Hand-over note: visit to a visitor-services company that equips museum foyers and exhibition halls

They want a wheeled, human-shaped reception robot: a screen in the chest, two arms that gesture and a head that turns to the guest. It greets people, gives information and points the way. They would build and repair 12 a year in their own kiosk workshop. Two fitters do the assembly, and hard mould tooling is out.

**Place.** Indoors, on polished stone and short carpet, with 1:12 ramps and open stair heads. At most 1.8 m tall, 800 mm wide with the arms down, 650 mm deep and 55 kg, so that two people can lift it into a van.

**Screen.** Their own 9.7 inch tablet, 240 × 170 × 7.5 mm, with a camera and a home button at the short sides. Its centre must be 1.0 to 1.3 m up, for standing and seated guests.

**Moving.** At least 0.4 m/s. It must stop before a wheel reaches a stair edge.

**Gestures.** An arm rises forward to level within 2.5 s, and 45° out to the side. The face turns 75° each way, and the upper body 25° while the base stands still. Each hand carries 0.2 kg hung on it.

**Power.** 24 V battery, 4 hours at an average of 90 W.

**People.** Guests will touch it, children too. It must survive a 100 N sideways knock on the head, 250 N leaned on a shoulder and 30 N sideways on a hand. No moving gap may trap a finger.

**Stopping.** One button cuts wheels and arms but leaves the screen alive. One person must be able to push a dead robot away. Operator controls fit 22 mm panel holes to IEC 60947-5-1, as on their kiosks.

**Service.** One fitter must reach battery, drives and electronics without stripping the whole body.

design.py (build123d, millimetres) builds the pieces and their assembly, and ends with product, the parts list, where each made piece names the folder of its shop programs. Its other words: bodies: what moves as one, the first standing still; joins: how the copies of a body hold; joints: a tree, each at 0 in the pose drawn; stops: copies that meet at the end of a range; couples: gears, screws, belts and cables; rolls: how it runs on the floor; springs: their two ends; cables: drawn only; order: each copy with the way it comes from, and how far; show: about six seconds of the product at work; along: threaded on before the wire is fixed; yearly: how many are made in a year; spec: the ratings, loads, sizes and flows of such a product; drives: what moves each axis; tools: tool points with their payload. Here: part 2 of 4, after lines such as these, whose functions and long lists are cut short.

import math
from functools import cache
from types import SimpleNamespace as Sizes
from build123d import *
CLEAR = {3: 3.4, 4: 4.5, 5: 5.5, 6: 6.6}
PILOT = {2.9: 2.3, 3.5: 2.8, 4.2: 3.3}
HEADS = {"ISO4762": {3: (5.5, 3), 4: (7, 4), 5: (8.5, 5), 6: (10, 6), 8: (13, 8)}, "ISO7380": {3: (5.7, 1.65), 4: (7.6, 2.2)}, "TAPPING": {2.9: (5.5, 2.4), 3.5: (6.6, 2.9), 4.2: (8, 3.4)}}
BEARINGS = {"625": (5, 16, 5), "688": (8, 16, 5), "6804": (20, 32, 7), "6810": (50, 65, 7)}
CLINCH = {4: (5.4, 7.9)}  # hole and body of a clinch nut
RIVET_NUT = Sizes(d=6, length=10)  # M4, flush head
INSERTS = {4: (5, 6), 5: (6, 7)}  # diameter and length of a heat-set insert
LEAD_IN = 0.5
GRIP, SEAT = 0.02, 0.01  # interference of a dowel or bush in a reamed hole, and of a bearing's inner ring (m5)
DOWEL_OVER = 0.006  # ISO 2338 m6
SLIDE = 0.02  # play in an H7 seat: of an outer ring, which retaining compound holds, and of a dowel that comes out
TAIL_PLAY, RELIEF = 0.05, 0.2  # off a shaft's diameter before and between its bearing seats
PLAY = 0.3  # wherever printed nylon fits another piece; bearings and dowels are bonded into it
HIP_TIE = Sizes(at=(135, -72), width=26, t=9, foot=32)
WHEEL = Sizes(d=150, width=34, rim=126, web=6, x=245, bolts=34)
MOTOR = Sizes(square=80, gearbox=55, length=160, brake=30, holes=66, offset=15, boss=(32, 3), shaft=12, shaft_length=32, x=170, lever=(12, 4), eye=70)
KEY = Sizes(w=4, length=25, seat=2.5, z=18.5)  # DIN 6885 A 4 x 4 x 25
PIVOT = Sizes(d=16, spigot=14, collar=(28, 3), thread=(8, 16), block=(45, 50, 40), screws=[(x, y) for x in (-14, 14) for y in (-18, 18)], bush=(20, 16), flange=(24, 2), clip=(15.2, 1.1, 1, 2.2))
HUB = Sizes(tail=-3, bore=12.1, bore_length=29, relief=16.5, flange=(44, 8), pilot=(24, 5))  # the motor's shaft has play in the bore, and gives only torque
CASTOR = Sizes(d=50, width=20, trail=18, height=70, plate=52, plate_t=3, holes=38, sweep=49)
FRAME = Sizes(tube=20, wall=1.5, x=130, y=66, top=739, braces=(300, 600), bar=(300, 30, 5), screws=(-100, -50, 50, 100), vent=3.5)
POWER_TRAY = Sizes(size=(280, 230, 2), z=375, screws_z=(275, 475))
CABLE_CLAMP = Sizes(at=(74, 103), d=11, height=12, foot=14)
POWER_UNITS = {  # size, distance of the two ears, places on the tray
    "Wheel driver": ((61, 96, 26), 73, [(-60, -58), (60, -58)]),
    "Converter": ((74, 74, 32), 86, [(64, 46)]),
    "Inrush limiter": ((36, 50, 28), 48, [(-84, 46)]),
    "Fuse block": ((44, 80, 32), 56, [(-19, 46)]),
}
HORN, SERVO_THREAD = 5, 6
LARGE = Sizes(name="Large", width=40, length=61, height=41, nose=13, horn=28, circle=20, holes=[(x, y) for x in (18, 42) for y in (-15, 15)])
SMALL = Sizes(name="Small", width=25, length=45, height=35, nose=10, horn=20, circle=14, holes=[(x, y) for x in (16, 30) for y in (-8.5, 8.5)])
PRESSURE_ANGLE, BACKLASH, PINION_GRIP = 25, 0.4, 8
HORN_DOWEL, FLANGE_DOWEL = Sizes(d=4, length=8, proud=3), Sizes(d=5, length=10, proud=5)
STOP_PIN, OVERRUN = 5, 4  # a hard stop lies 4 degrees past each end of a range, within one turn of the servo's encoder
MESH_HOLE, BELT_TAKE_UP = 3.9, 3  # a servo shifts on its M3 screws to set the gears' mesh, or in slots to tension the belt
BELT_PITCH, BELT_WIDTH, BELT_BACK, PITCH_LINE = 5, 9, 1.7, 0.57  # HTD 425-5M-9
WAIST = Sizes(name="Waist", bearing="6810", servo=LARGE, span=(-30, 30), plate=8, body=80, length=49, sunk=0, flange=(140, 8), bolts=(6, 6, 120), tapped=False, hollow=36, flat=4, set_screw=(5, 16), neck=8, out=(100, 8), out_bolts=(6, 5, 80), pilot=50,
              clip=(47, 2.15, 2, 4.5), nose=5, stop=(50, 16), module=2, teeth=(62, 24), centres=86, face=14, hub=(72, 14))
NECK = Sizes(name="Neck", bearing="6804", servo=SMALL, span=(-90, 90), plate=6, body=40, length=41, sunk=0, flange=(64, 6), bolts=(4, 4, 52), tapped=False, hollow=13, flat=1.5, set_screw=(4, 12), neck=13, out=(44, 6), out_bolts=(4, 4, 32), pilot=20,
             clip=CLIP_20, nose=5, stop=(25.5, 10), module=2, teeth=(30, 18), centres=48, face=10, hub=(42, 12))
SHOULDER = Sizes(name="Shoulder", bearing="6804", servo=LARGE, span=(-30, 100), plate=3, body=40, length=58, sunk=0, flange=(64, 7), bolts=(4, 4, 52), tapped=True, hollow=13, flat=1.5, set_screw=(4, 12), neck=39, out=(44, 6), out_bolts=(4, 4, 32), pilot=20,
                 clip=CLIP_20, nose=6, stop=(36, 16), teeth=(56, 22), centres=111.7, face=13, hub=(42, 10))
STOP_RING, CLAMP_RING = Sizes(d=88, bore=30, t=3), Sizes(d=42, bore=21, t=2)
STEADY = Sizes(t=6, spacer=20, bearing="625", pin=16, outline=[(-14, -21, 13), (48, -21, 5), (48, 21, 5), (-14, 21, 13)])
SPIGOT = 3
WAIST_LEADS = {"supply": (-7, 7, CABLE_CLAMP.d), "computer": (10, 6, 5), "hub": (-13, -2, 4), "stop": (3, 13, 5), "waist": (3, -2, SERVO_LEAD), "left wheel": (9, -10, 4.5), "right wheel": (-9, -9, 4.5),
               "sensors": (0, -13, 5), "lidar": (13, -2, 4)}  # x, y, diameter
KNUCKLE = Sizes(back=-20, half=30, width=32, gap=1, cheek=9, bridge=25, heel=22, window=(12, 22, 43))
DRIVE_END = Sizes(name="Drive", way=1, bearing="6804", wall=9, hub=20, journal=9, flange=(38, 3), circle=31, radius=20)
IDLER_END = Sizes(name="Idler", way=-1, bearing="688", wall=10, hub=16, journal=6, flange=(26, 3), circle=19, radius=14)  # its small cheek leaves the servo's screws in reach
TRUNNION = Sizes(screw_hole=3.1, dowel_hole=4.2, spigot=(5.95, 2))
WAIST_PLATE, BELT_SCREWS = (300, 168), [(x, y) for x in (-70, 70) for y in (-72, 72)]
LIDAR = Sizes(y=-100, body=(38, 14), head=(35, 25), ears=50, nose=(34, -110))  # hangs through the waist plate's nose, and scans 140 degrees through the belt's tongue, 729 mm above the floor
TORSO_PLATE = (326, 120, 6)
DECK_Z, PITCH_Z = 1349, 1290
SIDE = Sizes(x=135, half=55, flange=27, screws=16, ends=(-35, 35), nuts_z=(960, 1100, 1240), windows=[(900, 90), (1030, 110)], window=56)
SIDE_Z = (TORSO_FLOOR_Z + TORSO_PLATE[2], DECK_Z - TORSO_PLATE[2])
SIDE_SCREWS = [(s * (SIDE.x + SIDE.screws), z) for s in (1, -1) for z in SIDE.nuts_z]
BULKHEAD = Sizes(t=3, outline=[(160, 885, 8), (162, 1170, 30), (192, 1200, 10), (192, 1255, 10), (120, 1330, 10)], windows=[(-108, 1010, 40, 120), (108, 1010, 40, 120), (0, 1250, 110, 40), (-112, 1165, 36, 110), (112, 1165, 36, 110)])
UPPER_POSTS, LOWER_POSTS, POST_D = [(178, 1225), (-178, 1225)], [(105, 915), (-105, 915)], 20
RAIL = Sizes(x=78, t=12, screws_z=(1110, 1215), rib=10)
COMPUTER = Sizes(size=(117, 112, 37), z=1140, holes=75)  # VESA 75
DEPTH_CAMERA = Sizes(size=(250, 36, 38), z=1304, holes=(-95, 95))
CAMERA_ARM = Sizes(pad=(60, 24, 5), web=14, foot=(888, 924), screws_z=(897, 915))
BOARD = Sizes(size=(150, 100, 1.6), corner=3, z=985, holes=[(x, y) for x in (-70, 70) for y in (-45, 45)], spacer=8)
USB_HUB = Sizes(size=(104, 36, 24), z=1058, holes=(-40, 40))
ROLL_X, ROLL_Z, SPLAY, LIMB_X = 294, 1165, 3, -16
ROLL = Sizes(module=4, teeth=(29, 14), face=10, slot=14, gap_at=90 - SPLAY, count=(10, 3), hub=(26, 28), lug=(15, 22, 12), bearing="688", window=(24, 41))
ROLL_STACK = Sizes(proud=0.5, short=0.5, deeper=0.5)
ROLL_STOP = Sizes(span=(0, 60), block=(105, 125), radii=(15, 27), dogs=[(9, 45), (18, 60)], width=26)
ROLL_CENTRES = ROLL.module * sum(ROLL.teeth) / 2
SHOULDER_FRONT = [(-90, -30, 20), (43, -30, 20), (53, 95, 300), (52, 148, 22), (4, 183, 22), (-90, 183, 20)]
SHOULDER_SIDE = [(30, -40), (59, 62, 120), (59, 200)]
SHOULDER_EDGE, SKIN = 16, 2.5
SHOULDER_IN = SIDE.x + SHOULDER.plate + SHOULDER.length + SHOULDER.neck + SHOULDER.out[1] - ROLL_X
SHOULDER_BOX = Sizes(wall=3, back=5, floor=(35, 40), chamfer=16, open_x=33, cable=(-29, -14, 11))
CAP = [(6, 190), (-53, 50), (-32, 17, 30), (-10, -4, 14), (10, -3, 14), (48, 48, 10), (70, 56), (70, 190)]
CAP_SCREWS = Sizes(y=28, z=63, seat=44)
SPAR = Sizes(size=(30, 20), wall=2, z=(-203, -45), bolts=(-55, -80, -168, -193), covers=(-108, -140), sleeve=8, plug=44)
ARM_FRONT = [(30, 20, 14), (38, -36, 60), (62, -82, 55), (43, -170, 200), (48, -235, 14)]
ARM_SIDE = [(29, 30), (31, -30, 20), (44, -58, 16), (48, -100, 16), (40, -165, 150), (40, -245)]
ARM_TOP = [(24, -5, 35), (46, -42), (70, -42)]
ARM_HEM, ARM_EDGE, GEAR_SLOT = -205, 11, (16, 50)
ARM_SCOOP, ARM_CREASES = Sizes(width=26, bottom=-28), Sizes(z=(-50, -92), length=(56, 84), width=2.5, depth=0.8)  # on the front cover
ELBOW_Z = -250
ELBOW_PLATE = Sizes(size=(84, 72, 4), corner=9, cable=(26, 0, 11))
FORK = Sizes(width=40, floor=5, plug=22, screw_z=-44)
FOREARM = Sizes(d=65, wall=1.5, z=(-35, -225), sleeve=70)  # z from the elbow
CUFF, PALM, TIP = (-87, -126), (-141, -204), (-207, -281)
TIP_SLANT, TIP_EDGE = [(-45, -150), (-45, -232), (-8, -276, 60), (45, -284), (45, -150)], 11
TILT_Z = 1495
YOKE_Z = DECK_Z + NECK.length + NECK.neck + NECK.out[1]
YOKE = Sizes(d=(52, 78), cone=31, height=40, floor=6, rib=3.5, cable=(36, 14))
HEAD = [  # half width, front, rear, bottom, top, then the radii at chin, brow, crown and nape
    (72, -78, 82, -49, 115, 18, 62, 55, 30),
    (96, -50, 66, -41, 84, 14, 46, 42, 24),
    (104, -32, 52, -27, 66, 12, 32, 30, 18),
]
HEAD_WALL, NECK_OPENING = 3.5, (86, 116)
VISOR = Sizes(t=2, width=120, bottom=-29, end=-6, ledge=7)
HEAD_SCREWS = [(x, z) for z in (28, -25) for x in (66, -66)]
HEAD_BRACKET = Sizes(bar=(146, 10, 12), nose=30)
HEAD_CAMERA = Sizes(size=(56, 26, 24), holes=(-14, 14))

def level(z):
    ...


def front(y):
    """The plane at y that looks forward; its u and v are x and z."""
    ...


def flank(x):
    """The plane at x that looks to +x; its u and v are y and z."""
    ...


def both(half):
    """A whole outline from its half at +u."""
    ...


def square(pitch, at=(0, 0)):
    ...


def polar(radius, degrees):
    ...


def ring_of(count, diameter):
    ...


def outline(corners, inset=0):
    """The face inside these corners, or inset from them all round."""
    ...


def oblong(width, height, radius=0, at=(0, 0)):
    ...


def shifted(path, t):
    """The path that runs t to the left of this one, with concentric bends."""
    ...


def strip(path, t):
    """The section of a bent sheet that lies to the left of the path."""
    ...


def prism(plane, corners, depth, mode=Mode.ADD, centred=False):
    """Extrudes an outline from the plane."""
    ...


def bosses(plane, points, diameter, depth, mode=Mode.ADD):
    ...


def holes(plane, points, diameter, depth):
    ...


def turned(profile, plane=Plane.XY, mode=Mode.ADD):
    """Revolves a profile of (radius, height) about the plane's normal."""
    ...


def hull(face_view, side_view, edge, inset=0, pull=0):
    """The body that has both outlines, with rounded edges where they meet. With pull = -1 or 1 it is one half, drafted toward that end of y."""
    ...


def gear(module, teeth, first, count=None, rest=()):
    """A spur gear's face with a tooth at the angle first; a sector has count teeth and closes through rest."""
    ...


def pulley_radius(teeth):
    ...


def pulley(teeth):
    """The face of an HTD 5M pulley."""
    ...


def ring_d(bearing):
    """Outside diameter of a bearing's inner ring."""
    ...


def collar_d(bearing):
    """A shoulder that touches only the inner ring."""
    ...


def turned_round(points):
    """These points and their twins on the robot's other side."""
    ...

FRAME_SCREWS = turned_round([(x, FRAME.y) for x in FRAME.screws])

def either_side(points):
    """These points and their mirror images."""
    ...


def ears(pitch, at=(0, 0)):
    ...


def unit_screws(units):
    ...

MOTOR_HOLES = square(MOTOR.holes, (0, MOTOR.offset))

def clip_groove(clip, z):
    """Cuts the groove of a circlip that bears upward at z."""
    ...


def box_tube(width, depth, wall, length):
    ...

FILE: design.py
def brace(length):
    with BuildPart() as tube:
        box_tube(FRAME.tube, FRAME.tube, FRAME.wall, length)
        holes(front(FRAME.tube / 2), [(0, length / 2)], FRAME.vent, FRAME.wall)
    return tube.part


def make_long_brace():
    return brace(2 * FRAME.x - FRAME.tube)


def make_short_brace():
    return brace(2 * FRAME.y - FRAME.tube)


def make_frame_bar():
    with BuildPart() as bar:
        prism(Plane.XY, oblong(*FRAME.bar[:2], 4), FRAME.bar[2])
        holes(Plane.XY, [(x, 0) for x in FRAME.screws], 5, FRAME.bar[2])
        holes(Plane.XY, [(0, -FRAME.y)], WAIST.module * (WAIST.teeth[0] + 4), FRAME.bar[2])  # a bay for the waist gear
    return bar.part


TRAY_SCREWS = [(s * FRAME.x, z - POWER_TRAY.z) for s in (1, -1) for z in POWER_TRAY.screws_z]
CLAMP_SCREW = (CABLE_CLAMP.at[0] + CABLE_CLAMP.foot, CABLE_CLAMP.at[1])
TRAY_NUTS = unit_screws(POWER_UNITS) + [CLAMP_SCREW]


def make_power_tray():
    width, height, t = POWER_TRAY.size
    with BuildPart() as tray:
        prism(Plane.XY, oblong(width, height, 6), t)
        holes(Plane.XY, TRAY_SCREWS, CLEAR[4], t)
        holes(Plane.XY, TRAY_NUTS, CLINCH[4][0], t)
    return tray.part


# ======== Turning joints: waist, neck and shoulders

def lower_seat(j):
    """Where the lower bearing begins."""
    return j.sunk - j.plate


def housing_profile(j):
    _, seat, width = BEARINGS[j.bearing]
    c, r, land, body, rim, floor = LEAD_IN, (seat + SLIDE) / 2, seat / 2 - 2, j.body / 2, j.flange[0] / 2, lower_seat(j) + width
    return [(r + c, -j.plate), (body - c, -j.plate), (body, c - j.plate), (body, 0), (rim, 0), (rim, j.flange[1] - c), (rim - c, j.flange[1]), (body, j.flange[1]), (body, j.length - c), (body - c, j.length),
            (r + c, j.length), (r, j.length - c), (r, j.length - width), (land, j.length - width), (land, floor), (r, floor), (r, c - j.plate)]


def bearing_housing(j):
    count, thread, circle = j.bolts
    with BuildPart() as housing:
        turned(housing_profile(j))
        holes(Plane.XY, ring_of(count, circle), thread if j.tapped else CLEAR[thread], j.flange[1])
    return housing.part


def wheel_end(j):
    """Where the wheel's hub ends and the circlip begins."""
    return -j.plate - j.nose - j.face - j.hub[1]


def shaft_end(j):
    return wheel_end(j) - 5


def link_face(j):
    return j.length + j.neck + j.out[1]


def seats(j, tail):
    """A shaft's outside from its tail to its collar: it is tight only where the two bearings sit."""
    d, _, width = BEARINGS[j.bearing]
    c, loose, tight, relieved, lower, upper = LEAD_IN, (d - TAIL_PLAY) / 2, (d + SEAT) / 2, (d - RELIEF) / 2, lower_seat(j), j.length - width
    return [(loose - c, tail), (loose, tail + c), (loose, lower - 1), (tight, lower), (tight, lower + width), (relieved, lower + width + 1), (relieved, upper - 1), (tight, upper), (tight, j.length)]


def shaft_profile(j):
    """Without the circlip's groove."""
    c, bore, collar, rim = LEAD_IN, j.hollow / 2, collar_d(j.bearing) / 2, j.out[0] / 2
    low, web, face = shaft_end(j), j.length + j.neck, link_face(j)
    return [(bore + c, low), *seats(j, low), (collar, j.length), (collar, web), (rim - c, web), (rim, web + c), (rim, face), (j.pilot / 2, face), (j.pilot / 2, face + SPIGOT - c), (j.pilot / 2 - c, face + SPIGOT),
            (bore + c, face + SPIGOT), (bore, face + SPIGOT - c), (bore, low + c)]


def flat_end(j):
    return -j.plate - j.nose + 1


def flange_dowels(j):
    """Between the screws of a flange that carries a printed piece."""
    return [] if j is WAIST else ears(j.out_bolts[2])


def hollow_shaft(j):
    r = BEARINGS[j.bearing][0] / 2
    with BuildPart() as shaft:
        turned(shaft_profile(j))
        clip_groove(j.clip, wheel_end(j))
        prism(level(shaft_end(j)), oblong(2 * r, 2 * j.flat, 0, (0, r)), flat_end(j) - shaft_end(j), Mode.SUBTRACT)
        holes(level(link_face(j)), ring_of(j.out_bolts[0], j.out_bolts[2]), j.out_bolts[1], -j.out[1])
        if flange_dowels(j):
            holes(level(link_face(j)), flange_dowels(j), FLANGE_DOWEL.d + SLIDE, -j.out[1])
    return shaft.part


def make_waist_housing():
    return bearing_housing(WAIST)


def make_neck_housing():
    return bearing_housing(NECK)


def make_shoulder_housing():
    return bearing_housing(SHOULDER)


def make_waist_shaft():
    return hollow_shaft(WAIST)


def make_neck_shaft():
    return hollow_shaft(NECK)


def make_shoulder_shaft():
    return hollow_shaft(SHOULDER)


def set_screw_z(j):
    return wheel_end(j) + j.hub[1] / 2


def d_bore(j, play):
    """A wheel's bore, which the shaft's flat drives along the whole hub and rim."""
    r, low = (BEARINGS[j.bearing][0] + play) / 2, wheel_end(j) + PLAY
    holes(level(low), [(0, 0)], 2 * r, 60)
    prism(level(low), oblong(1.2 * r, j.flat, 0, (0, r - j.flat / 2)), j.hub[1] + j.face - PLAY)


def stop_at(j):
    return -j.stop[0], 0


def stop_slot(j, plane, depth):
    """Cuts the arc that the stop pin runs in."""
    radius, (low, high) = j.stop[0], j.span
    past = OVERRUN - math.degrees(PLAY / radius)
    with BuildSketch() as slot:
        SlotArc(Edge.make_circle(radius, start_angle=180 + low - past, end_angle=180 + high + past), STOP_PIN + 2 * PLAY)
    extrude(plane * slot.face(), amount=depth, dir=plane.z_dir, mode=Mode.SUBTRACT)


def gear_wheel(j):
    """Bears on the lower bearing's inner ring; a set screw takes up its play, and the plate's stop pin runs in its raised face."""
    teeth_top, (insert_d, insert_length) = -j.plate - j.nose, INSERTS[j.set_screw[0]]
    with BuildPart() as wheel:
        extrude(level(teeth_top) * gear(j.module, j.teeth[0], 180 / j.teeth[0]), amount=-j.face)
        bosses(level(teeth_top), [(0, 0)], 2 * j.stop[0] + 3, j.nose - 1)
        stop_slot(j, level(-j.stop[1] - 1), j.stop[1])
        bosses(level(teeth_top), [(0, 0)], ring_d(j.bearing), j.nose)
        bosses(level(teeth_top - j.face), [(0, 0)], j.hub[0], PLAY - j.hub[1])
        d_bore(j, PLAY)
        holes(Plane.XZ, [(0, set_screw_z(j))], j.set_screw[0] + 0.2, -j.hub[0])
        holes(front(j.hub[0] / 2), [(0, set_screw_z(j))], insert_d, insert_length + 0.5)
    return wheel.part


def make_waist_gear():
    return gear_wheel(WAIST)


def make_neck_gear():
    return gear_wheel(NECK)


def horn_holes(servo):
    return ring_of(4, servo.circle)


def horn_hub(servo):
    """Diameter of a hub that stands on the horn and walls in its dowels."""
    return max(servo.horn, servo.circle + 2 * HORN_DOWEL.d)


def horn_seat(servo, plane, grip):
    """Where a printed piece stands on a horn: a spigot centres it, two dowels drive it and four screws hold it."""
    turned([(0, 0), (3 - PLAY / 2, 0), (3 - PLAY / 2, -1.1), (2.5, -1.5), (0, -1.5)], plane)
    holes(plane, ears(servo.circle), HORN_DOWEL.d + PLAY, HORN_DOWEL.length - HORN_DOWEL.proud)
    holes(plane, horn_holes(servo), CLEAR[3], grip)


def pinion(servo, face, reach, width):
    """Sits on a servo's horn at z = 0."""
    with BuildPart() as wheel:
        extrude(level(reach) * face, amount=width, dir=(0, 0, 1))
        if reach:
            bosses(Plane.XY, [(0, 0)], horn_hub(servo), reach)
        horn_seat(servo, Plane.XY, PINION_GRIP)
        holes(level(PINION_GRIP), horn_holes(servo), 6.2, reach + width)
    return wheel.part


def reach_of(j):
    """From the horn to the teeth."""
    return j.plate + j.nose - HORN


def make_waist_pinion():
    return pinion(LARGE, gear(WAIST.module, WAIST.teeth[1], 180), reach_of(WAIST), WAIST.face)


def make_neck_pinion():
    return pinion(SMALL, gear(NECK.module, NECK.teeth[1], 180), reach_of(NECK), NECK.face)


STEADY_Z = SHOULDER.plate + STEADY.spacer  # from the servo's face
STEADY_PIN_Z = STEADY_Z + STEADY.t - STEADY.pin


def make_servo_pulley():
    """Has no flanges, so that the belt slips on; the large pulley guides it. The pin in its end is bonded while it stands in the steady's bearing."""
    with BuildPart() as wheel:
        add(pinion(LARGE, pulley(SHOULDER.teeth[1]), reach_of(SHOULDER), SHOULDER.face))
        holes(level(STEADY_PIN_Z - HORN), [(0, 0)], BEARINGS[STEADY.bearing][0] + PLAY, STEADY.pin)
    return wheel.part


def make_pulley_steady():
    """Stands on the servo's four spacers and carries the pulley's free end against the belt's pull."""
    with BuildPart() as plate:
        prism(Plane.XY, STEADY.outline, STEADY.t)
        holes(Plane.XY, [(0, 0)], BEARINGS[STEADY.bearing][1] + SLIDE, STEADY.t)
        holes(Plane.XY, LARGE.holes, CLEAR[3], STEADY.t)
    return plate.part


def make_stop_ring():
    """Lies under the shoulder housing's screws, and the large pulley's pin runs in its slot; it is turned over for the left side."""
    s, (count, thread, circle) = STOP_RING, SHOULDER.bolts
    with BuildPart() as disc:
        bosses(level(-s.t / 2), [(0, 0)], s.d, s.t)
        holes(level(-s.t / 2), [(0, 0)], s.bore, s.t)
        holes(level(-s.t / 2), ring_of(count, circle), CLEAR[thread], s.t)
        stop_slot(SHOULDER, level(-s.t / 2), s.t)
    return disc.part


def make_clamp_ring():
    """Spreads the load of the shoulder's four screws over its nylon wall."""
    c, (count, thread, circle) = CLAMP_RING, SHOULDER.out_bolts
    with BuildPart() as disc:
        bosses(Plane.XY, [(0, 0)], c.d, c.t)
        holes(Plane.XY, [(0, 0)], c.bore, c.t)
        holes(Plane.XY, ring_of(count, circle), CLEAR[thread], c.t)
    return disc.part


def make_roll_pinion():
    return pinion(LARGE, gear(ROLL.module, ROLL.teeth[1], 180), 0, ROLL.face)


def spacer_profile():
    bore, outside = BEARINGS[SHOULDER.bearing][0] / 2 + 0.05, collar_d(SHOULDER.bearing) / 2
    return [(bore, 0), (outside, 0), (outside, SHOULDER.nose), (bore, SHOULDER.nose)]


def make_pulley_spacer():
    with BuildPart() as spacer:
        turned(spacer_profile())
    return spacer.part


def joint_cutouts(j, plane):
    """The holes that a turning joint and its servo need in their plate."""
    count, thread, circle = j.bolts
    holes(plane, [(0, 0)], j.body + 0.3, -j.plate)
    holes(plane, ring_of(count, circle), CLEAR[thread] if j.tapped else thread, -j.plate)
    if j is SHOULDER:
        for (x, y), d in [((0, 0), horn_hub(j.servo) + 2), *[(at, CLEAR[3]) for at in j.servo.holes]]:
            with BuildSketch() as slot:
                with Locations((j.centres + x, y)):
                    SlotCenterToCenter(2 * BELT_TAKE_UP, d)
            extrude(plane * slot.face(), amount=-j.plate, dir=plane.z_dir, mode=Mode.SUBTRACT)
    else:
        holes(plane, [stop_at(j)], STOP_PIN - GRIP, -j.plate)
        holes(plane, [(j.centres, 0)], horn_hub(j.servo) + 2, -j.plate)
        holes(plane, [(j.centres + x, y) for x, y in j.servo.holes], MESH_HOLE, -j.plate)


def make_waist_plate():
    (half, rear_y), (nose, tip) = (size / 2 for size in WAIST_PLATE), LIDAR.nose
    with BuildPart() as plate:
        prism(Plane.XY, both([(half, rear_y, 8), (half, -rear_y, 8), (nose, -rear_y, 5), (nose, tip, 4)]), -WAIST.plate)
        holes(Plane.XY, [(0, LIDAR.y)], LIDAR.head[0] + 2, -WAIST.plate)
        holes(Plane.XY, ears(LIDAR.ears, (0, LIDAR.y)), 3, -WAIST.plate)
        joint_cutouts(WAIST, Plane.XY)
        holes(Plane.XY, FRAME_SCREWS, CLEAR[5], -WAIST.plate)
        holes(Plane.XY, BELT_SCREWS + either_side([HIP_TIE.at]), 4, -WAIST.plate)
    return plate.part


# ======== Torso frame

END_SCREWS = turned_round([(SIDE.x + SIDE.screws, y) for y in SIDE.ends])


def make_torso_floor():
    t = TORSO_PLATE[2]
    with BuildPart() as plate:
        prism(Plane.XY, oblong(*TORSO_PLATE[:2], 8), t)
        holes(Plane.XY, [(0, 0)], WAIST.pilot + 0.3, t)
        holes(Plane.XY, ring_of(WAIST.out_bolts[0], WAIST.out_bolts[2]), CLEAR[5], t)
        holes(Plane.XY, END_SCREWS, 4, t)
    return plate.part


DECK_CABLE_HOLE = (110, 0, 18)


def make_shoulder_deck():
    with BuildPart() as plate:
        prism(Plane.XY, oblong(*TORSO_PLATE[:2], 8), -NECK.plate)
        joint_cutouts(NECK, Plane.XY)
        holes(Plane.XY, END_SCREWS, CLEAR[4], -NECK.plate)
        holes(Plane.XY, [DECK_CABLE_HOLE[:2]], DECK_CABLE_HOLE[2], -NECK.plate)
    return plate.part


def make_torso_side():
    """A folded tray on edge, flanges outward; its origin is on the shoulder's axis, at the inner face."""
    t, s, (low, high) = SHOULDER.plate, SIDE, (z - PITCH_Z for z in SIDE_Z)
    channel = lambda a, b: strip([(s.flange, b), (0, b, 2 * t), (0, a, 2 * t), (s.flange, a)], t)
    with BuildPart() as side:
        prism(level(low + 2 * t), channel(-s.half, s.half), high - low - 4 * t)
        prism(Plane.XZ, channel(low, high), 2 * s.half - 4 * t, centred=True)
        joint_cutouts(SHOULDER, Plane((t, 0, 0), (0, 0, -1), (1, 0, 0)))
        for z, height in s.windows:
            prism(Plane.YZ, oblong(s.window, height, 12, (0, z - PITCH_Z)), t, Mode.SUBTRACT)
        holes(level(low), [(s.screws, y) for y in s.ends], CLEAR[4], t)
        holes(level(high), [(s.screws, y) for y in s.ends], CLINCH[4][0], -t)
        holes(front(s.half), [(s.screws, z - PITCH_Z) for z in s.nuts_z], CLINCH[4][0], 2 * s.half)
    return side.part


COMPUTER_SCREWS = square(COMPUTER.holes, (0, COMPUTER.z))
CAMERA_SCREWS = [(x, DEPTH_CAMERA.z) for x in DEPTH_CAMERA.holes]
HUB_SCREWS = [(x, USB_HUB.z) for x in USB_HUB.holes]
RAIL_SCREWS = [(s * RAIL.x, z) for s in (1, -1) for z in RAIL.screws_z]
ARM_SCREWS = [(0, z) for z in CAMERA_ARM.screws_z]
BOARD_SCREWS = [(x, BOARD.z + z) for x, z in BOARD.holes]


def make_bulkhead():
    t = BULKHEAD.t
    with BuildPart() as plate:
        prism(Plane.XZ, both(BULKHEAD.outline), t)
        for x, z, width, height in BULKHEAD.windows:
            prism(Plane.XZ, oblong(width, height, 10, (x, z)), t, Mode.SUBTRACT)
        holes(Plane.XZ, SIDE_SCREWS + UPPER_POSTS + LOWER_POSTS + RAIL_SCREWS + COMPUTER_SCREWS + CAMERA_SCREWS + HUB_SCREWS + ARM_SCREWS, CLEAR[4], t)
        holes(Plane.XZ, BOARD_SCREWS, CLEAR[3], t)
    return plate.part


def make_control_board():
    with BuildPart() as board:
        prism(Plane.XY, oblong(*BOARD.size[:2], BOARD.corner), BOARD.size[2])
        holes(Plane.XY, BOARD.holes, 3.2, BOARD.size[2])
    return board.part


# ======== Arms

@cache
def shoulder_body(inset):
    return hull(SHOULDER_FRONT, both(SHOULDER_SIDE), SHOULDER_EDGE, inset)


ROLL_SERVO_Y = ROLL.face / 2 + HORN + LARGE.height
ROLL_SERVO_SCREWS = [(y, ROLL_CENTRES + x) for x, y in LARGE.holes]
CAP_POINTS = [(s * CAP_SCREWS.y, CAP_SCREWS.z) for s in (1, -1)]


def make_shoulder():
    """The black box on the pitch shaft: it holds the roll servo, and the arm hangs between its two lugs."""
    b, (lug_in, lug_out, lug_r), x0 = SHOULDER_BOX, ROLL.lug, SHOULDER_IN
    outer, pitch_z, eye = SKIN + 0.5, PITCH_Z - ROLL_Z, (collar_d(ROLL.bearing) + PLAY) / 2
    shape = lambda inset: [(x0 + inset, 200), (x0 + inset, b.floor[0] + b.chamfer + inset), (x0 + b.chamfer + inset, b.floor[0] + inset), (b.open_x + inset, b.floor[0] + inset), (b.open_x + inset, 200)]
    outer_face, inner_face = ([polar(radius, angle) for radius in ROLL_STOP.radii] for angle in ROLL_STOP.block)
    stop_block = [*outer_face, (outer_face[1][0], b.floor[0] + 1), (inner_face[1][0], b.floor[0] + 1), *inner_face[::-1]]
    with BuildPart() as room:
        add(shoulder_body(outer + b.wall))
        prism(Plane.XZ, shape(b.back), 200, Mode.INTERSECT, centred=True)
    with BuildPart() as box:
        add(shoulder_body(outer))
        prism(Plane.XZ, shape(0), 200, Mode.INTERSECT, centred=True)
        add(room.part, mode=Mode.SUBTRACT)
        prism(front(ROLL_SERVO_Y), oblong(LARGE.width, LARGE.length - 16, 3, (0, ROLL_CENTRES + 28)), -b.wall)
        for s in (1, -1):
            prism(front(s * (lug_in + lug_out) / 2), [(-22, b.floor[0] + 1), (-lug_r, 0), (lug_r, 0), (22, b.floor[0] + 1)], lug_out - lug_in, centred=True)
            bosses(front(s * lug_in), [(0, 0)], 2 * lug_r, -s * (lug_out - lug_in))
            prism(front(s * lug_in), stop_block, s * (lug_in - ROLL.slot / 2))
            prism(Plane.YZ, [(s * (lug_out - 1), 14), (s * 44, b.floor[0] + 1), (s * (lug_out - 1), b.floor[0] + 1)], 16, centred=True)
            prism(flank(b.open_x - 12), oblong(10, CAP_SCREWS.z + 5 - b.floor[1], 0, (s * CAP_SCREWS.y, (CAP_SCREWS.z + 5 + b.floor[1]) / 2)), 12)
        bosses(flank(b.open_x - 12), CAP_POINTS, 9, CAP_SCREWS.seat - b.open_x + 12)
        holes(flank(CAP_SCREWS.seat), CAP_POINTS, PILOT[2.9], -24)
        holes(front(ROLL.slot / 2), [(0, 0)], ROLL.module * (ROLL.teeth[0] + 2) + 6, ROLL.slot)
        turned([(0, -lug_out), (eye + LEAD_IN, -lug_out), (eye, LEAD_IN - lug_out), (eye, lug_out - LEAD_IN), (eye + LEAD_IN, lug_out), (0, lug_out)], Plane.XZ, Mode.SUBTRACT)
        holes(flank(x0), [(0, pitch_z)], SHOULDER.pilot + PLAY, b.back)
        holes(flank(x0), [(u, pitch_z + v) for u, v in ring_of(4, SHOULDER.out_bolts[2])], CLEAR[4], b.back)
        holes(Plane((x0, 0, pitch_z), (0, 0, -1), (1, 0, 0)), flange_dowels(SHOULDER), FLANGE_DOWEL.d + PLAY, b.back)
        holes(front(ROLL_SERVO_Y), ROLL_SERVO_SCREWS, MESH_HOLE, -10)
        holes(front(ROLL_SERVO_Y + 3), ROLL_SERVO_SCREWS, 7, -10)
        holes(level(b.floor[0] - 5), [b.cable[:2]], b.cable[2], 25)
    return box.part


def make_shoulder_cap():
    with BuildPart() as seats:
        bosses(flank(CAP_SCREWS.seat), CAP_POINTS, 10, 12)
        add(shoulder_body(SKIN / 2), mode=Mode.INTERSECT)
    with BuildPart() as cap:
        add(shoulder_body(0))
        add(shoulder_body(SKIN), mode=Mode.SUBTRACT)
        prism(Plane.XZ, CAP, 200, Mode.INTERSECT, centred=True)
        add(seats.part)
        holes(flank(CAP_SCREWS.seat), CAP_POINTS, CLEAR[3], 20)
        holes(flank(CAP_SCREWS.seat + 3), CAP_POINTS, 6.2, 20)
    return cap.part


PLUG = [size - 2 * SPAR.wall - PLAY for size in SPAR.size]


def spar_plug(x, z, way, bolts):
    """A plug that goes into the spar's end, with a lead-in and two bolt holes."""
    prism(Plane((x, 0, z)), oblong(*PLUG, 1.5), way * (SPAR.plug - 1))
    extrude(Plane((x, 0, z + way * (SPAR.plug - 1)), (1, 0, 0), (0, 0, way)) * outline(oblong(*PLUG, 1.5)), amount=1, taper=40)
    holes(front(20), [(x, v) for v in bolts], CLEAR[4], 40)


def make_roll_sector():
    """The coarse white gear under the shoulder cap; it is the top of the upper arm. Its teeth run unguarded, so the controller holds the servo to its rated torque."""
    r, step, top = ROLL, 360 / ROLL.teeth[0], SPAR.z[1]
    seat, width = BEARINGS[r.bearing][1] + PLAY, BEARINGS[r.bearing][2]
    left, right = LIMB_X - SPAR.size[0] / 2, LIMB_X + SPAR.size[0] / 2
    with BuildPart() as sector:
        extrude(Plane.XZ * gear(r.module, r.teeth[0], r.gap_at - (r.count[0] + 0.5) * step, sum(r.count), [(-16, 4), (left, top + 12), (left, top), (right + 14, top)]), amount=r.face / 2, both=True)
        for middle in (-5, 58):
            prism(Plane.XZ, [(*polar(radius, middle + a), 3) for radius, a in ((r.window[0], -17), (r.window[1], -20), (r.window[1] + 3, 0), (r.window[1], 20), (r.window[0], 17))], 20, Mode.SUBTRACT, centred=True)
        prism(Plane((LIMB_X, 0, top)), oblong(*SPAR.size), 5)
        spar_plug(LIMB_X, top, -1, SPAR.bolts[:2])
        bosses(front(r.hub[1] / 2), [(0, 0)], r.hub[0], r.hub[1])
        for block, limit, (tip, root), way in zip(ROLL_STOP.block, ROLL_STOP.span[::-1], ROLL_STOP.dogs, (-1, 1)):
            face, reach = block - SPLAY - limit + way * OVERRUN, ROLL_STOP.radii[1]
            prism(Plane.XZ, [(0, 0), polar(reach, face), polar(reach, face + way * tip), polar(r.hub[0] / 2 - 1, face + way * root)], ROLL_STOP.width, centred=True)
        end, land, guide = r.hub[1] / 2, seat / 2 - 1.5, collar_d(r.bearing) / 2 + PLAY  # the waist of the bore keeps the spacer in line for the pin
        half = lambda depth: [(seat / 2 + LEAD_IN, end), (seat / 2, end - LEAD_IN), (seat / 2, end - depth), (land, end - depth), (guide, end - depth - 2)]
        turned([(0, end), *half(width), *[(u, -v) for u, v in half(width + ROLL_STACK.deeper)[::-1]], (0, -end)], Plane.XZ, Mode.SUBTRACT)  # the second bearing stops on the spacer, not on the nylon
    return sector.part


STACK_END = ROLL.lug[1] + ROLL_STACK.proud
SLEEVE_LENGTH, SPACER_LENGTH = STACK_END - ROLL.hub[1] / 2, ROLL.hub[1] - 2 * BEARINGS[ROLL.bearing][2]
PIN_LENGTH, PIN_HEAD, PIN_THREAD = 2 * STACK_END - ROLL_STACK.short, (12, 2), 12


def stack_profile(length):
    """A tube on the roll pin that touches only the inner rings."""
    bore, outside = BEARINGS[ROLL.bearing][0] / 2, collar_d(ROLL.bearing) / 2
    return [(bore, 0), (outside, 0), (outside, length), (bore, length)]


def make_roll_sleeve():
    with BuildPart() as tube:
        turned(stack_profile(SLEEVE_LENGTH))
    return tube.part


def make_roll_spacer():
    with BuildPart() as tube:
        turned(stack_profile(SPACER_LENGTH))
    return tube.part


def pin_profile():
    """A sliding fit in bearings, sleeves and spacer."""
    r = (BEARINGS[ROLL.bearing][0] - SLIDE) / 2
    return [(0, -PIN_LENGTH), (r - LEAD_IN, -PIN_LENGTH), (r, LEAD_IN - PIN_LENGTH), (r, 0), (PIN_HEAD[0] / 2, 0), (PIN_HEAD[0] / 2, PIN_HEAD[1]), (0, PIN_HEAD[1])]


def make_roll_pin():
    with BuildPart() as pin:
        turned(pin_profile())
        turned([(0, -PIN_LENGTH), (2, -PIN_LENGTH), (2, PIN_THREAD - PIN_LENGTH), (1.65, PIN_THREAD - PIN_LENGTH), (1.65, PIN_THREAD + 3 - PIN_LENGTH), (0, PIN_THREAD + 4 - PIN_LENGTH)], mode=Mode.SUBTRACT)
    return pin.part


def make_arm_spar():
    with BuildPart() as spar:
        box_tube(*SPAR.size, SPAR.wall, SPAR.z[1] - SPAR.z[0])
        holes(front(20), [(0, z - SPAR.z[0]) for z in SPAR.bolts], CLEAR[4], 40)
        holes(front(20), [(0, z - SPAR.z[0]) for z in SPAR.covers], SPAR.sleeve, 40)
    return spar.part


@cache
def arm_body(inset):
    return hull(both(ARM_FRONT), both(ARM_SIDE), ARM_EDGE, inset)


COVER_POINTS = [(0, z) for z in SPAR.covers]


def arm_creases():
    """Two shallow grooves across the front cover's bulge."""
    c = ARM_CREASES
    with BuildPart() as grooves:
        for z, length in zip(c.z, c.length):
            prism(Plane.XZ, oblong(length, c.width, 1, (0, z)), 80)
        add(arm_body(c.depth), mode=Mode.SUBTRACT)
    return grooves.part


def arm_cover(side):
    """Half of the upper arm's cover; the front half's two pegs go through the spar, and take the screws from behind."""
    spar = side * SPAR.size[1] / 2
    with BuildPart() as posts:
        bosses(front(spar), COVER_POINTS, 12, -side * 50)
        add(arm_body(SKIN / 2), mode=Mode.INTERSECT)
    with BuildPart() as cover:
        add(arm_body(0))
        add(arm_body(SKIN), mode=Mode.SUBTRACT)
        prism(front(side * 0.15), both([*ARM_TOP, (70, ARM_HEM)]), -side * 80, Mode.INTERSECT)
        prism(Plane.YZ, oblong(GEAR_SLOT[0], 2 * GEAR_SLOT[1], 4), 140, Mode.SUBTRACT, centred=True)
        add(posts.part)
        if side < 0:
            prism(Plane.XZ, oblong(ARM_SCOOP.width, -2 * ARM_SCOOP.bottom, ARM_SCOOP.width / 2 - 1), 80, Mode.SUBTRACT)
            add(arm_creases(), mode=Mode.SUBTRACT)
            bosses(front(spar), COVER_POINTS, SPAR.sleeve - 0.4, -SPAR.size[1])
            holes(front(-spar), COVER_POINTS, PILOT[3.5], SPAR.size[1])
        else:
            holes(front(spar), COVER_POINTS, 4, -50)
            holes(front(spar + 3), COVER_POINTS, 7.5, -50)
    return cover.part


def make_arm_front():
    return arm_cover(-1)


def make_arm_back():
    return arm_cover(1)


KNUCKLE_ENDS = (DRIVE_END, IDLER_END)
SERVO_FACE = KNUCKLE.back + SMALL.height
CHEEK_IN = KNUCKLE.half + KNUCKLE.gap
CHEEK_OUT = CHEEK_IN + KNUCKLE.cheek


def outward(end, x, z=0):
    """The plane at that distance from a knuckle's middle that looks out of that end."""
    return Plane((end.way * x, 0, z), (0, 0, 1), (end.way, 0, 0))


def knuckle_walls(z, way, length):
    """The two end walls of the servo's cage, running from the axis at height z up (way = 1) or down."""
    for end in KNUCKLE_ENDS:
        face = outward(end, KNUCKLE.half, z)
        prism(face, oblong(length, KNUCKLE.width, 0, (way * length / 2, 0)), -end.wall)
        bosses(face, [(0, 0)], 2 * end.hub, -end.wall)


def knuckle_seats(z, way):
    """In the cage: the bearings' seats, the servo's screws, and a window at its front socket."""
    (width, near, far), screws, back = KNUCKLE.window, [(way * x, y) for x, y in SMALL.holes], outward(IDLER_END, KNUCKLE.half, z)
    for end in KNUCKLE_ENDS:
        _, outside, depth = BEARINGS[end.bearing]
        r, land = (outside + PLAY) / 2, outside / 2 - 1.5
        turned([(0, 0), (r + LEAD_IN, 0), (r, -LEAD_IN), (r, -depth), (land, -depth), (land, -end.wall), (0, -end.wall)], outward(end, KNUCKLE.half, z), Mode.SUBTRACT)
    holes(back, screws, MESH_HOLE, -IDLER_END.wall)
    holes(back, screws, 6.2, 4 - IDLER_END.wall)
    prism(outward(DRIVE_END, KNUCKLE.half, z), oblong(far - near, width, 2, (way * (near + far) / 2, 0)), -DRIVE_END.wall, Mode.SUBTRACT)


def cheeks(root):
    """A fork's two cheeks: round on the axis, and running out to the corners (y, z) of their root."""
    for end in KNUCKLE_ENDS:
        prism(flank(end.way * CHEEK_IN), [(end.radius, 0), *root, (-end.radius, 0)], end.way * KNUCKLE.cheek)
        bosses(outward(end, CHEEK_IN), [(0, 0)], 2 * end.radius, KNUCKLE.cheek)


def cheek_holes():
    for end in KNUCKLE_ENDS:
        r, face = (collar_d(end.bearing) + PLAY) / 2, outward(end, CHEEK_OUT)
        turned([(0, 0), (r + LEAD_IN, 0), (r, -LEAD_IN), (r, -KNUCKLE.cheek), (0, -KNUCKLE.cheek)], face, Mode.SUBTRACT)
        holes(face, ring_of(4, end.circle), PILOT[2.9], -KNUCKLE.cheek)


def trunnion_profile(end):
    """From the tip to the flange, which bears on the cheek at z = 0; the drive trunnion's spigot centres the horn."""
    c, r, collar, (rim, t), (spigot, proud) = LEAD_IN, (BEARINGS[end.bearing][0] - SLIDE) / 2, collar_d(end.bearing) / 2, end.flange, TRUNNION.spigot
    shoulder = KNUCKLE.half - CHEEK_OUT
    tip = shoulder - end.journal
    nose = [(0, tip - proud), (spigot / 2 - c, tip - proud), (spigot / 2, tip - proud + c), (spigot / 2, tip)] if end is DRIVE_END else [(0, tip)]
    return [*nose, (r - c, tip), (r, tip + c), (r, shoulder), (collar, shoulder), (collar, 0), (rim / 2, 0), (rim / 2, t), (0, t)]


DRIVE_TIP = KNUCKLE.half - DRIVE_END.journal
DOWEL_DEPTH = SERVO_FACE + HORN - HORN_DOWEL.proud + HORN_DOWEL.length - DRIVE_TIP


def trunnion(end):
    r = TRUNNION.dowel_hole / 2
    with BuildPart() as stub:
        turned(trunnion_profile(end))
        holes(Plane.XY, ring_of(4, end.circle), TRUNNION.screw_hole, end.flange[1])
        for at in ears(SMALL.circle) if end is DRIVE_END else []:
            turned([(0, 0), (r, 0), (r, DOWEL_DEPTH), (0, DOWEL_DEPTH + 0.6 * r)], Plane((*at, DRIVE_TIP - CHEEK_OUT)), Mode.SUBTRACT)
    return stub.part


def make_drive_trunnion():
    return trunnion(DRIVE_END)


def make_idler_trunnion():
    return trunnion(IDLER_END)


def make_elbow_bracket():
    """Closes the upper arm; its origin is on the elbow's axis, and the servo slides in from below."""
    p, k, top, past = ELBOW_PLATE, KNUCKLE, SPAR.z[0] - ELBOW_Z, math.radians(OVERRUN)
    side, flare = k.width / 2, DRIVE_END.radius + 6
    sole = lambda y: (y, (y * math.sin(past) - k.bridge) / math.cos(past))
    with BuildPart() as bracket:
        prism(level(top), oblong(*p.size[:2], p.corner), -p.size[2])
        spar_plug(0, top, 1, [z - ELBOW_Z for z in SPAR.bolts[2:]])
        knuckle_walls(0, 1, top - 1)
        for s in (1, -1):
            prism(front(s * (side - 1.5)), both([(k.half, -6), (k.half, flare, 2), (p.size[0] / 2, flare, 4), (p.size[0] / 2, top - 1)]), 3, centred=True)
        prism(Plane.YZ, [sole(side - 3), sole(k.heel), (k.heel, 0), (side, DRIVE_END.radius), (side - 3, DRIVE_END.radius)], 2 * k.half, centred=True)  # a heel that stops the fork's bridge from folding backward
        knuckle_seats(0, 1)
        holes(level(top), [p.cable[:2]], p.cable[2], -p.size[2])
    return bracket.part


def make_elbow_fork():
    """The top of the forearm; its origin is on the elbow's axis."""
    f, k, r, mouth = FORK, KNUCKLE, FOREARM.d / 2, FOREARM.z[0]
    plug = r - FOREARM.wall - PLAY / 2
    with BuildPart() as fork:
        cheeks([(f.width / 2, -k.bridge), (-f.width / 2, -k.bridge)])
        prism(Plane.XZ, both([(CHEEK_OUT, -k.bridge), (r - 1, mouth)]), f.width, centred=True)
        turned([(0, -k.bridge), (r - 2, -k.bridge), (r, -k.bridge - 2), (r, mouth), (plug, mouth), (plug, mouth - f.plug + 1), (plug - 1, mouth - f.plug), (0, mouth - f.plug)])
        holes(level(-k.bridge - f.floor), [(0, 0)], 2 * (plug - 8), mouth - f.plug)
        cheek_holes()
        holes(flank(-2 * r), [(0, f.screw_z)], PILOT[2.9], 4 * r)
    return fork.part

def make_forearm_tube():
    t = FOREARM
    with BuildPart() as tube:
        turned([(t.d / 2 - t.wall, t.z[1]), (t.d / 2, t.z[1]), (t.d / 2, t.z[0]), (t.d / 2 - t.wall, t.z[0])])
        holes(flank(-t.d), [(0, FORK.screw_z)], CLEAR[3], 2 * t.d)
    return tube.part


SLEEVE_BORE = (FOREARM.d + PLAY) / 2


def sleeve(top, bottom):
    r, c = FOREARM.sleeve / 2, LEAD_IN
    turned([(SLEEVE_BORE, bottom), (r, bottom, 1), (r, top, 1), (SLEEVE_BORE + c, top), (SLEEVE_BORE, top - c)])


def make_cuff():
    with BuildPart() as cuff:
        sleeve(*CUFF)
    return cuff.part


def make_palm():
    with BuildPart() as palm:
        sleeve(*PALM)
    return palm.part


def tip_body(inset):
    with BuildPart() as body:
        bosses(level(TIP[0] + inset), [(0, 0)], FOREARM.sleeve - 2 * inset, -100)
        extrude(Plane.XZ * outline(TIP_SLANT, inset), amount=50, both=True, mode=Mode.INTERSECT)
        fillet([e for e in body.edges() if e.bounding_box().max.Z < TIP[0] - 5 and math.hypot(e.position_at(0.5).X, e.position_at(0.5).Y) > FOREARM.sleeve / 2 - inset - 0.01], TIP_EDGE - inset)
    return body.part


def make_hand_tip():
    with BuildPart() as tip:
        add(tip_body(0))
        add(tip_body(FOREARM.sleeve / 2 - SLEEVE_BORE), mode=Mode.SUBTRACT)
    return tip.part


# ======== Neck and head

def make_neck_yoke():
    y, axis = YOKE, TILT_Z - YOKE_Z
    low, high = (d / 2 for d in y.d)
    with BuildPart() as yoke:
        knuckle_walls(axis, -1, axis - y.floor)
        for s in (1, -1):  # ribs that close the cage
            prism(front(s * (KNUCKLE.width / 2 - 0.5)), both([(KNUCKLE.half, y.floor), (KNUCKLE.half, axis - 8)]), -s * y.rib)
        holes(Plane.XZ, [(0, y.cable[0])], y.cable[1], high)
        knuckle_seats(axis, -1)
        turned([(0, 0), (low, 0, 2), (high, y.cone, 10), (high, y.height), (high, 200), (0, 200)], mode=Mode.INTERSECT)
        turned([(0, 0), (low, 0, 2), (high, y.cone, 10), (high, y.height), (high - 3, y.height), (high - 3, y.cone, 7), (low - 1, y.floor), (0, y.floor)])
        holes(Plane.XY, [(0, 0)], NECK.pilot + PLAY, y.floor)
        holes(Plane.XY, ring_of(4, NECK.out_bolts[2]), CLEAR[4], y.floor)
        holes(Plane.XY, flange_dowels(NECK), FLANGE_DOWEL.d + PLAY, y.floor)
    return yoke.part


BAR_Z = HEAD_SCREWS[0][1]
HEAD_CAMERA_SCREWS = [(x, BAR_Z) for x in HEAD_CAMERA.holes]


def make_head_bracket():
    b = HEAD_BRACKET
    width, depth, height = b.bar
    with BuildPart() as bracket:
        cheeks([(depth / 2, BAR_Z + height / 2), (-b.nose, BAR_Z + height / 2), (-b.nose, BAR_Z - height / 2)])
        prism(Plane.XZ, oblong(width, height, 3, (0, BAR_Z)), depth, centred=True)
        prism(Plane.XZ, oblong(2 * CHEEK_IN, height, 0, (0, BAR_Z)), b.nose)
        cheek_holes()
        holes(front(depth), HEAD_SCREWS[:2], 4, 2 * depth)
        holes(front(depth), HEAD_CAMERA_SCREWS, CLEAR[3], 50)
        holes(front(4 - b.nose), HEAD_CAMERA_SCREWS, 6.2, -50)
    return bracket.part


def head_section(row, inset=0):
    _, y0, y1, z0, z1, chin, brow, crown, nape = row
    return outline([(y0, z0, chin), (y1, z0, nape), (y1, z1, crown), (y0, z1, brow)], inset)


@cache
def head_body(inset):
    with BuildPart() as body:
        loft([flank(s * (row[0] - inset * share)) * head_section(row, inset * (1.15 - share / 2)) for s, rows in ((-1, list(zip(HEAD, (0.3, 0.6, 1)))[::-1]), (1, zip(HEAD, (0.3, 0.6, 1)))) for row, share in rows], ruled=True)
    return body.part


def visor_path(margin):
    """The head's outline under the visor, from the crown to the chin; margin lengthens it at both ends."""
    _, y0, _, _, z1, _, brow, _, _ = HEAD[0]
    return [(VISOR.end + margin, z1), (y0, z1, brow), (y0, VISOR.bottom - margin)]


def head_shell(side):
    """Half of the head; four screws from behind draw both halves together on the bracket's bar."""
    bar = HEAD_BRACKET.bar[1] / 2
    with BuildPart() as posts:
        bosses(front(side * bar), HEAD_SCREWS[:2], 12, -side * 100)
        bosses(front(-bar), HEAD_SCREWS[2:], 12, -side * 100)
        add(head_body(VISOR.t + 0.5), mode=Mode.INTERSECT)
    with BuildPart() as shell:
        add(head_body(0))
        add(head_body(HEAD_WALL), mode=Mode.SUBTRACT)
        prism(front(side * 0.15), oblong(300, 300), -side * 100, Mode.INTERSECT)
        add(posts.part)
        prism(level(HEAD[0][3] - 1), oblong(*NECK_OPENING, 30), 14, Mode.SUBTRACT)
        if side < 0:
            prism(Plane.YZ, strip(shifted(visor_path(0.3), -1), VISOR.t + 1), VISOR.width + 0.6, Mode.SUBTRACT, centred=True)
            prism(Plane.YZ, strip(shifted(visor_path(-VISOR.ledge), -1), 10), VISOR.width - 2 * VISOR.ledge, Mode.SUBTRACT, centred=True)
            holes(front(-bar), HEAD_SCREWS, PILOT[3.5], 16)
        else:
            holes(front(-bar), HEAD_SCREWS, 4, -100)
            holes(front(bar + 4), HEAD_SCREWS, 7.5, -100)
    return shell.part


def make_head_front():
    return head_shell(-1)


def make_head_back():
    return head_shell(1)


def make_visor():
    with BuildPart() as visor:
        prism(Plane.YZ, strip(visor_path(0), VISOR.t), VISOR.width, centred=True)
    return visor.part


# ======== Bought parts, by their outside sizes

@cache
def make_screw(name):
    standard, size = name.split()
    d, length = (float(v) for v in size.lstrip("M").split("x"))
    tip = 0.8 * d if standard == "TAPPING" else 0.12 * d
    shank = [(0, -length), (0.1 * d if standard == "TAPPING" else d / 2 - tip, -length), (d / 2, tip - length), (d / 2, 0)]
    with BuildPart() as screw:
        if standard == "ISO4026":
            turned([*shank, (0, 0)])
            height = 0
        else:
            head, height = HEADS[standard][d]
            crown = [(head / 2, 0.9 * height), (0.45 * head, height)] if standard == "ISO4762" else [(head / 2, 0.15 * height), (0.4 * head, 0.6 * height), (0.25 * head, height)]
            turned([*shank, (head / 2, 0), *crown, (0, height)])
        prism(level(height), ring_of(6, (0.9 if standard == "ISO4762" else 0.6) * d), -0.4 * d, Mode.SUBTRACT)
    return screw.part


def ring(bore, outside, height, inner_edge=0, outer_edge=0):
    with BuildPart() as part:
        turned([(bore / 2, 0, inner_edge), (outside / 2, 0, outer_edge), (outside / 2, height, outer_edge), (bore / 2, height, inner_edge)])
    return part.part


def make_inner_ring(bearing):
    return ring(BEARINGS[bearing][0], ring_d(bearing), BEARINGS[bearing][2], inner_edge=0.3)


def make_outer_ring(bearing):
    return ring(ring_d(bearing) + 0.4, *BEARINGS[bearing][1:], outer_edge=0.3)


def make_circlip(j):
    groove, _, t, rim = j.clip
    with BuildPart() as clip:
        bosses(Plane.XY, [(0, 0)], groove + 2 * rim, t)
        bosses(Plane.XY, [(s * (rim * 0.8 + 0.6), groove / 2 + rim * 0.8) for s in (1, -1)], 1.5 * rim, t)
        holes(Plane.XY, [(0, 0)], groove, t)
        prism(Plane.XY, oblong(1, groove, 0, (0, groove / 2)), t, Mode.SUBTRACT)
    return clip.part


def make_lock_nut():
    with BuildPart() as nut:
        prism(Plane.XY, [polar(4.04, 60 * k) for k in range(6)], 3.8)
        bosses(Plane.XY, [(0, 0)], 6.4, 5)
        holes(Plane.XY, [(0, 0)], 4, 5)
    return nut.part


def make_clinch_nut(d):
    shank, body = (size / 2 for size in CLINCH[d])
    with BuildPart() as nut:
        turned([(d / 2, -0.9), (shank, -0.9), (shank, 0), (body, 0), (body, 2), (d / 2, 2)])
    return nut.part


def make_rivet_nut():
    """Without the bulge that setting raises behind the wall"""
    with BuildPart() as nut:
        turned([(2, -RIVET_NUT.length), (RIVET_NUT.d / 2, -RIVET_NUT.length), (RIVET_NUT.d / 2, 0), (2, 0)])
    return nut.part


def make_ring_lug():
    with BuildPart() as lug:
        prism(Plane.XY, oblong(8, 18, 3, (0, 5)), 1)
        holes(Plane.XY, [(0, 0)], 4.3, 1)
    return lug.part


def make_waist_grommet():
    """Split, so that it closes round leads that have their plugs on."""
    with BuildPart() as grommet:
        bosses(Plane.XY, [(0, 0)], WAIST.hollow + 0.6, -12)
        for x, y, d in WAIST_LEADS.values():
            holes(Plane.XY, [(x, y)], d, -12)
    return grommet.part


def make_deck_grommet():
    r, t = DECK_CABLE_HOLE[2] / 2, NECK.plate
    with BuildPart() as grommet:
        turned([(r - 3, 1.5), (r + 1.5, 1.5), (r + 1.5, 0), (r, 0), (r, -t), (r + 1.5, -t), (r, -t - 1.5), (r - 3, -t - 1.5)])
    return grommet.part


def make_insert(thread):
    d, length = INSERTS[thread]
    with BuildPart() as insert:
        turned([(thread / 2, -length), (d / 2, -length), (d / 2, 0), (thread / 2, 0)])
    return insert.part


def make_dowel(d, length):
    r, c = (d + DOWEL_OVER) / 2, d / 10
    with BuildPart() as dowel:
        turned([(0, 0), (r - c, 0), (r, c), (r, length - c), (r - c, length), (0, length)])
    return dowel.part


def make_pivot_bush():
    """Its flange stands on z = 0."""
    (outside, length), (flange, t), r = PIVOT.bush, PIVOT.flange, PIVOT.d / 2
    with BuildPart() as bush:
        turned([(r, t - length), ((outside + GRIP) / 2 - LEAD_IN, t - length), ((outside + GRIP) / 2, t - length + LEAD_IN), ((outside + GRIP) / 2, 0), (flange / 2, 0), (flange / 2, t), (r + LEAD_IN, t), (r, t - LEAD_IN)])
    return bush.part


def make_hex_spacer(d, length, stud):
    """Tapped at the top, with a stud below; without a stud it is tapped right through."""
    with BuildPart() as spacer:
        prism(Plane.XY, [polar((1.5 * d + 1) / math.sqrt(3), 60 * k) for k in range(6)], length)
        if stud:
            bosses(Plane.XY, [(0, 0)], d, -stud)
        holes(level(length), [(0, 0)], d, -10 if stud else -length)
    return spacer.part


def make_servo(s):
    """The front face is at z = 0; it has keyed, latching sockets in its tail and its face."""
    with BuildPart() as case:
        prism(Plane.XY, oblong(s.length, s.width, 2.5, (s.length / 2 - s.nose, 0)), -s.height)
        holes(Plane.XY, [(0, 0)], 8.1, -6)
        for plane, depth in ((Plane.XY, -SERVO_THREAD), (level(-s.height), SERVO_THREAD)):
            holes(plane, s.holes, 3, depth)
        for y in (-5.5, 5.5):
            prism(flank(s.length - s.nose), oblong(9, 5, 0, (y, -s.height / 2)), -3, Mode.SUBTRACT)
        prism(Plane.XY, oblong(5, 9, 0, (s.length - s.nose - 7, 0)), -3, Mode.SUBTRACT)
    return case.part


def make_horn(s):
    with BuildPart() as horn:
        turned([(0, -6), (4, -6), (4, 0.5), (s.horn / 2, 0.5), (s.horn / 2, HORN), (3, HORN), (3, HORN - 2), (0, HORN - 2)])
        holes(level(0.5), horn_holes(s), 3, HORN)
        holes(level(0.5), ears(s.circle), HORN_DOWEL.d + SLIDE, HORN)
    return horn.part


SHOULDER_PIN_Z = -SHOULDER.plate - 0.5 - SHOULDER.stop[1]


def make_shaft_pulley():
    """HTD 56-5M-09 with two flanges, a 20 mm D bore, a tapped hub and a reamed hole for the stop pin."""
    j, top = SHOULDER, -SHOULDER.plate - SHOULDER.nose
    with BuildPart() as wheel:
        extrude(level(top) * pulley(j.teeth[0]), amount=-j.face)
        for z in (top, top - j.face + 1.5):
            bosses(level(z), [(0, 0)], 2 * pulley_radius(j.teeth[0]) + 5, -1.5)
        bosses(level(top - j.face), [(0, 0)], j.hub[0], PLAY - j.hub[1])
        d_bore(j, SLIDE)
        holes(level(SHOULDER_PIN_Z), [stop_at(j)], STOP_PIN - GRIP, j.stop[1])
        holes(Plane.XZ, [(0, set_screw_z(j))], j.set_screw[0], -j.hub[0])
    return wheel.part


def make_toothed_belt():
    """HTD 425-5M-9 without its teeth, which lie in the pulleys' grooves"""
    j = SHOULDER
    lean = math.degrees(math.acos((pulley_radius(j.teeth[0]) - pulley_radius(j.teeth[1])) / j.centres))
    with BuildPart() as belt:
        for extra, mode in ((BELT_BACK, Mode.ADD), (0.02, Mode.SUBTRACT)):
            large, small = (pulley_radius(n) + extra for n in j.teeth)
            far = lambda degrees: Vector(polar(small, degrees)) + Vector(j.centres, 0)
            with BuildSketch(level(-j.plate - j.nose - (j.face + BELT_WIDTH) / 2)):
                with BuildLine():
                    ThreePointArc(polar(large, lean), (-large, 0), polar(large, -lean))
                    Line(polar(large, -lean), far(-lean))
                    ThreePointArc(far(-lean), far(0), far(lean))
                    Line(far(lean), polar(large, lean))
                make_face()
            extrude(amount=BELT_WIDTH, dir=(0, 0, 1), mode=mode)
    return belt.part


MOTOR_PLUG = (0, MOTOR.offset + MOTOR.square / 2 + 6, MOTOR.brake - MOTOR.length + 19)


def make_gearmotor():
    """The brake is at the tail; its release lever is pulled toward the tail by the eye."""
    m, (boss, proud) = MOTOR, MOTOR.boss
    with BuildPart() as case:
        prism(Plane.XY, oblong(m.square, m.square, 6, (0, m.offset)), -m.gearbox)
        bosses(level(-m.gearbox), [(0, m.offset)], m.square - 2, m.gearbox + m.brake - m.length)
        bosses(level(-m.length), [(0, m.offset)], m.square - 16, m.brake)
        prism(level(m.lever[0] - m.length), oblong(10, 40, 3, (0, m.offset + m.square / 2)), m.lever[1])
        holes(level(m.lever[0] - m.length), [(0, m.eye)], 3, m.lever[1])
        prism(level(MOTOR_PLUG[2] - 11), oblong(26, 12, 2, (0, MOTOR_PLUG[1] - 6)), 22)
        bosses(Plane.XY, [(0, 0)], boss, proud)
        holes(level(proud), [(0, 0)], 14.1, -20 - proud)
        holes(Plane.XY, MOTOR_HOLES, 5, -12)
    return case.part


def key_outline(tight=0):
    return oblong(KEY.length, KEY.w - tight, KEY.w / 2 - 0.05, (-KEY.z, 0))


KEY_SEAT = Plane((MOTOR.shaft / 2 - KEY.seat, 0, 0), (0, 0, -1), (1, 0, 0))


def make_motor_shaft():
    m = MOTOR
    with BuildPart() as shaft:
        turned([(0, -20), (7, -20), (7, m.boss[1]), (m.shaft / 2, m.boss[1]), (m.shaft / 2, m.shaft_length - LEAD_IN), (m.shaft / 2 - LEAD_IN, m.shaft_length), (0, m.shaft_length)])
        prism(KEY_SEAT, key_outline(0.02), KEY.w, Mode.SUBTRACT)  # P9
    return shaft.part


def make_key():
    with BuildPart() as key:
        prism(KEY_SEAT, key_outline(), KEY.w)
    return key.part


def make_wheel_rim():
    w, half = WHEEL, WHEEL.width / 2
    with BuildPart() as rim:
        turned([(HUB.pilot[0] / 2 + 0.05, -w.web / 2), (w.rim / 2 - 4, -w.web / 2, 3), (w.rim / 2 - 4, -half), (w.rim / 2, -half), (w.rim / 2, half), (w.rim / 2 - 4, half), (w.rim / 2 - 4, w.web / 2, 3), (HUB.pilot[0] / 2 + 0.05, w.web / 2)])
        holes(level(-half), ring_of(4, w.bolts), CLEAR[5], w.width)
        holes(level(-half), ring_of(6, 86), 22, w.width)
    return rim.part


def make_tyre():
    w, half = WHEEL, WHEEL.width / 2
    with BuildPart() as tyre:
        turned([(w.rim / 2, -half), (w.d / 2, -half, 7), (w.d / 2, half, 7), (w.rim / 2, half)])
    return tyre.part


def make_castor_plate():
    c = CASTOR
    with BuildPart() as plate:
        prism(level(c.height), oblong(c.plate, c.plate, 5), -c.plate_t)
        bosses(level(c.height), [(0, 0)], 36, -8)
        bosses(level(c.height), [(0, 0)], 10, -13)
        bosses(level(c.height - 12.2), [(0, 0)], 16, -2)
        holes(level(c.height), square(c.holes), CLEAR[5], -c.plate_t)
    return plate.part


def make_castor_fork():
    c = CASTOR
    top = c.height - 8
    with BuildPart() as fork:
        bosses(level(top), [(0, 0)], 36, -4)
        for x in (c.width / 2 + 0.5, -c.width / 2 - 3):
            prism(flank(x), [(-12, top - 1), (12, top - 1), (c.trail + 9, c.d / 2 - 8, 6), (c.trail - 9, c.d / 2 - 8, 6)], 2.5)
        bosses(flank(-c.width / 2 - 3), [(c.trail, c.d / 2)], 8, c.width + 6)
        holes(level(top), [(0, 0)], 10.1, -4)
    return fork.part
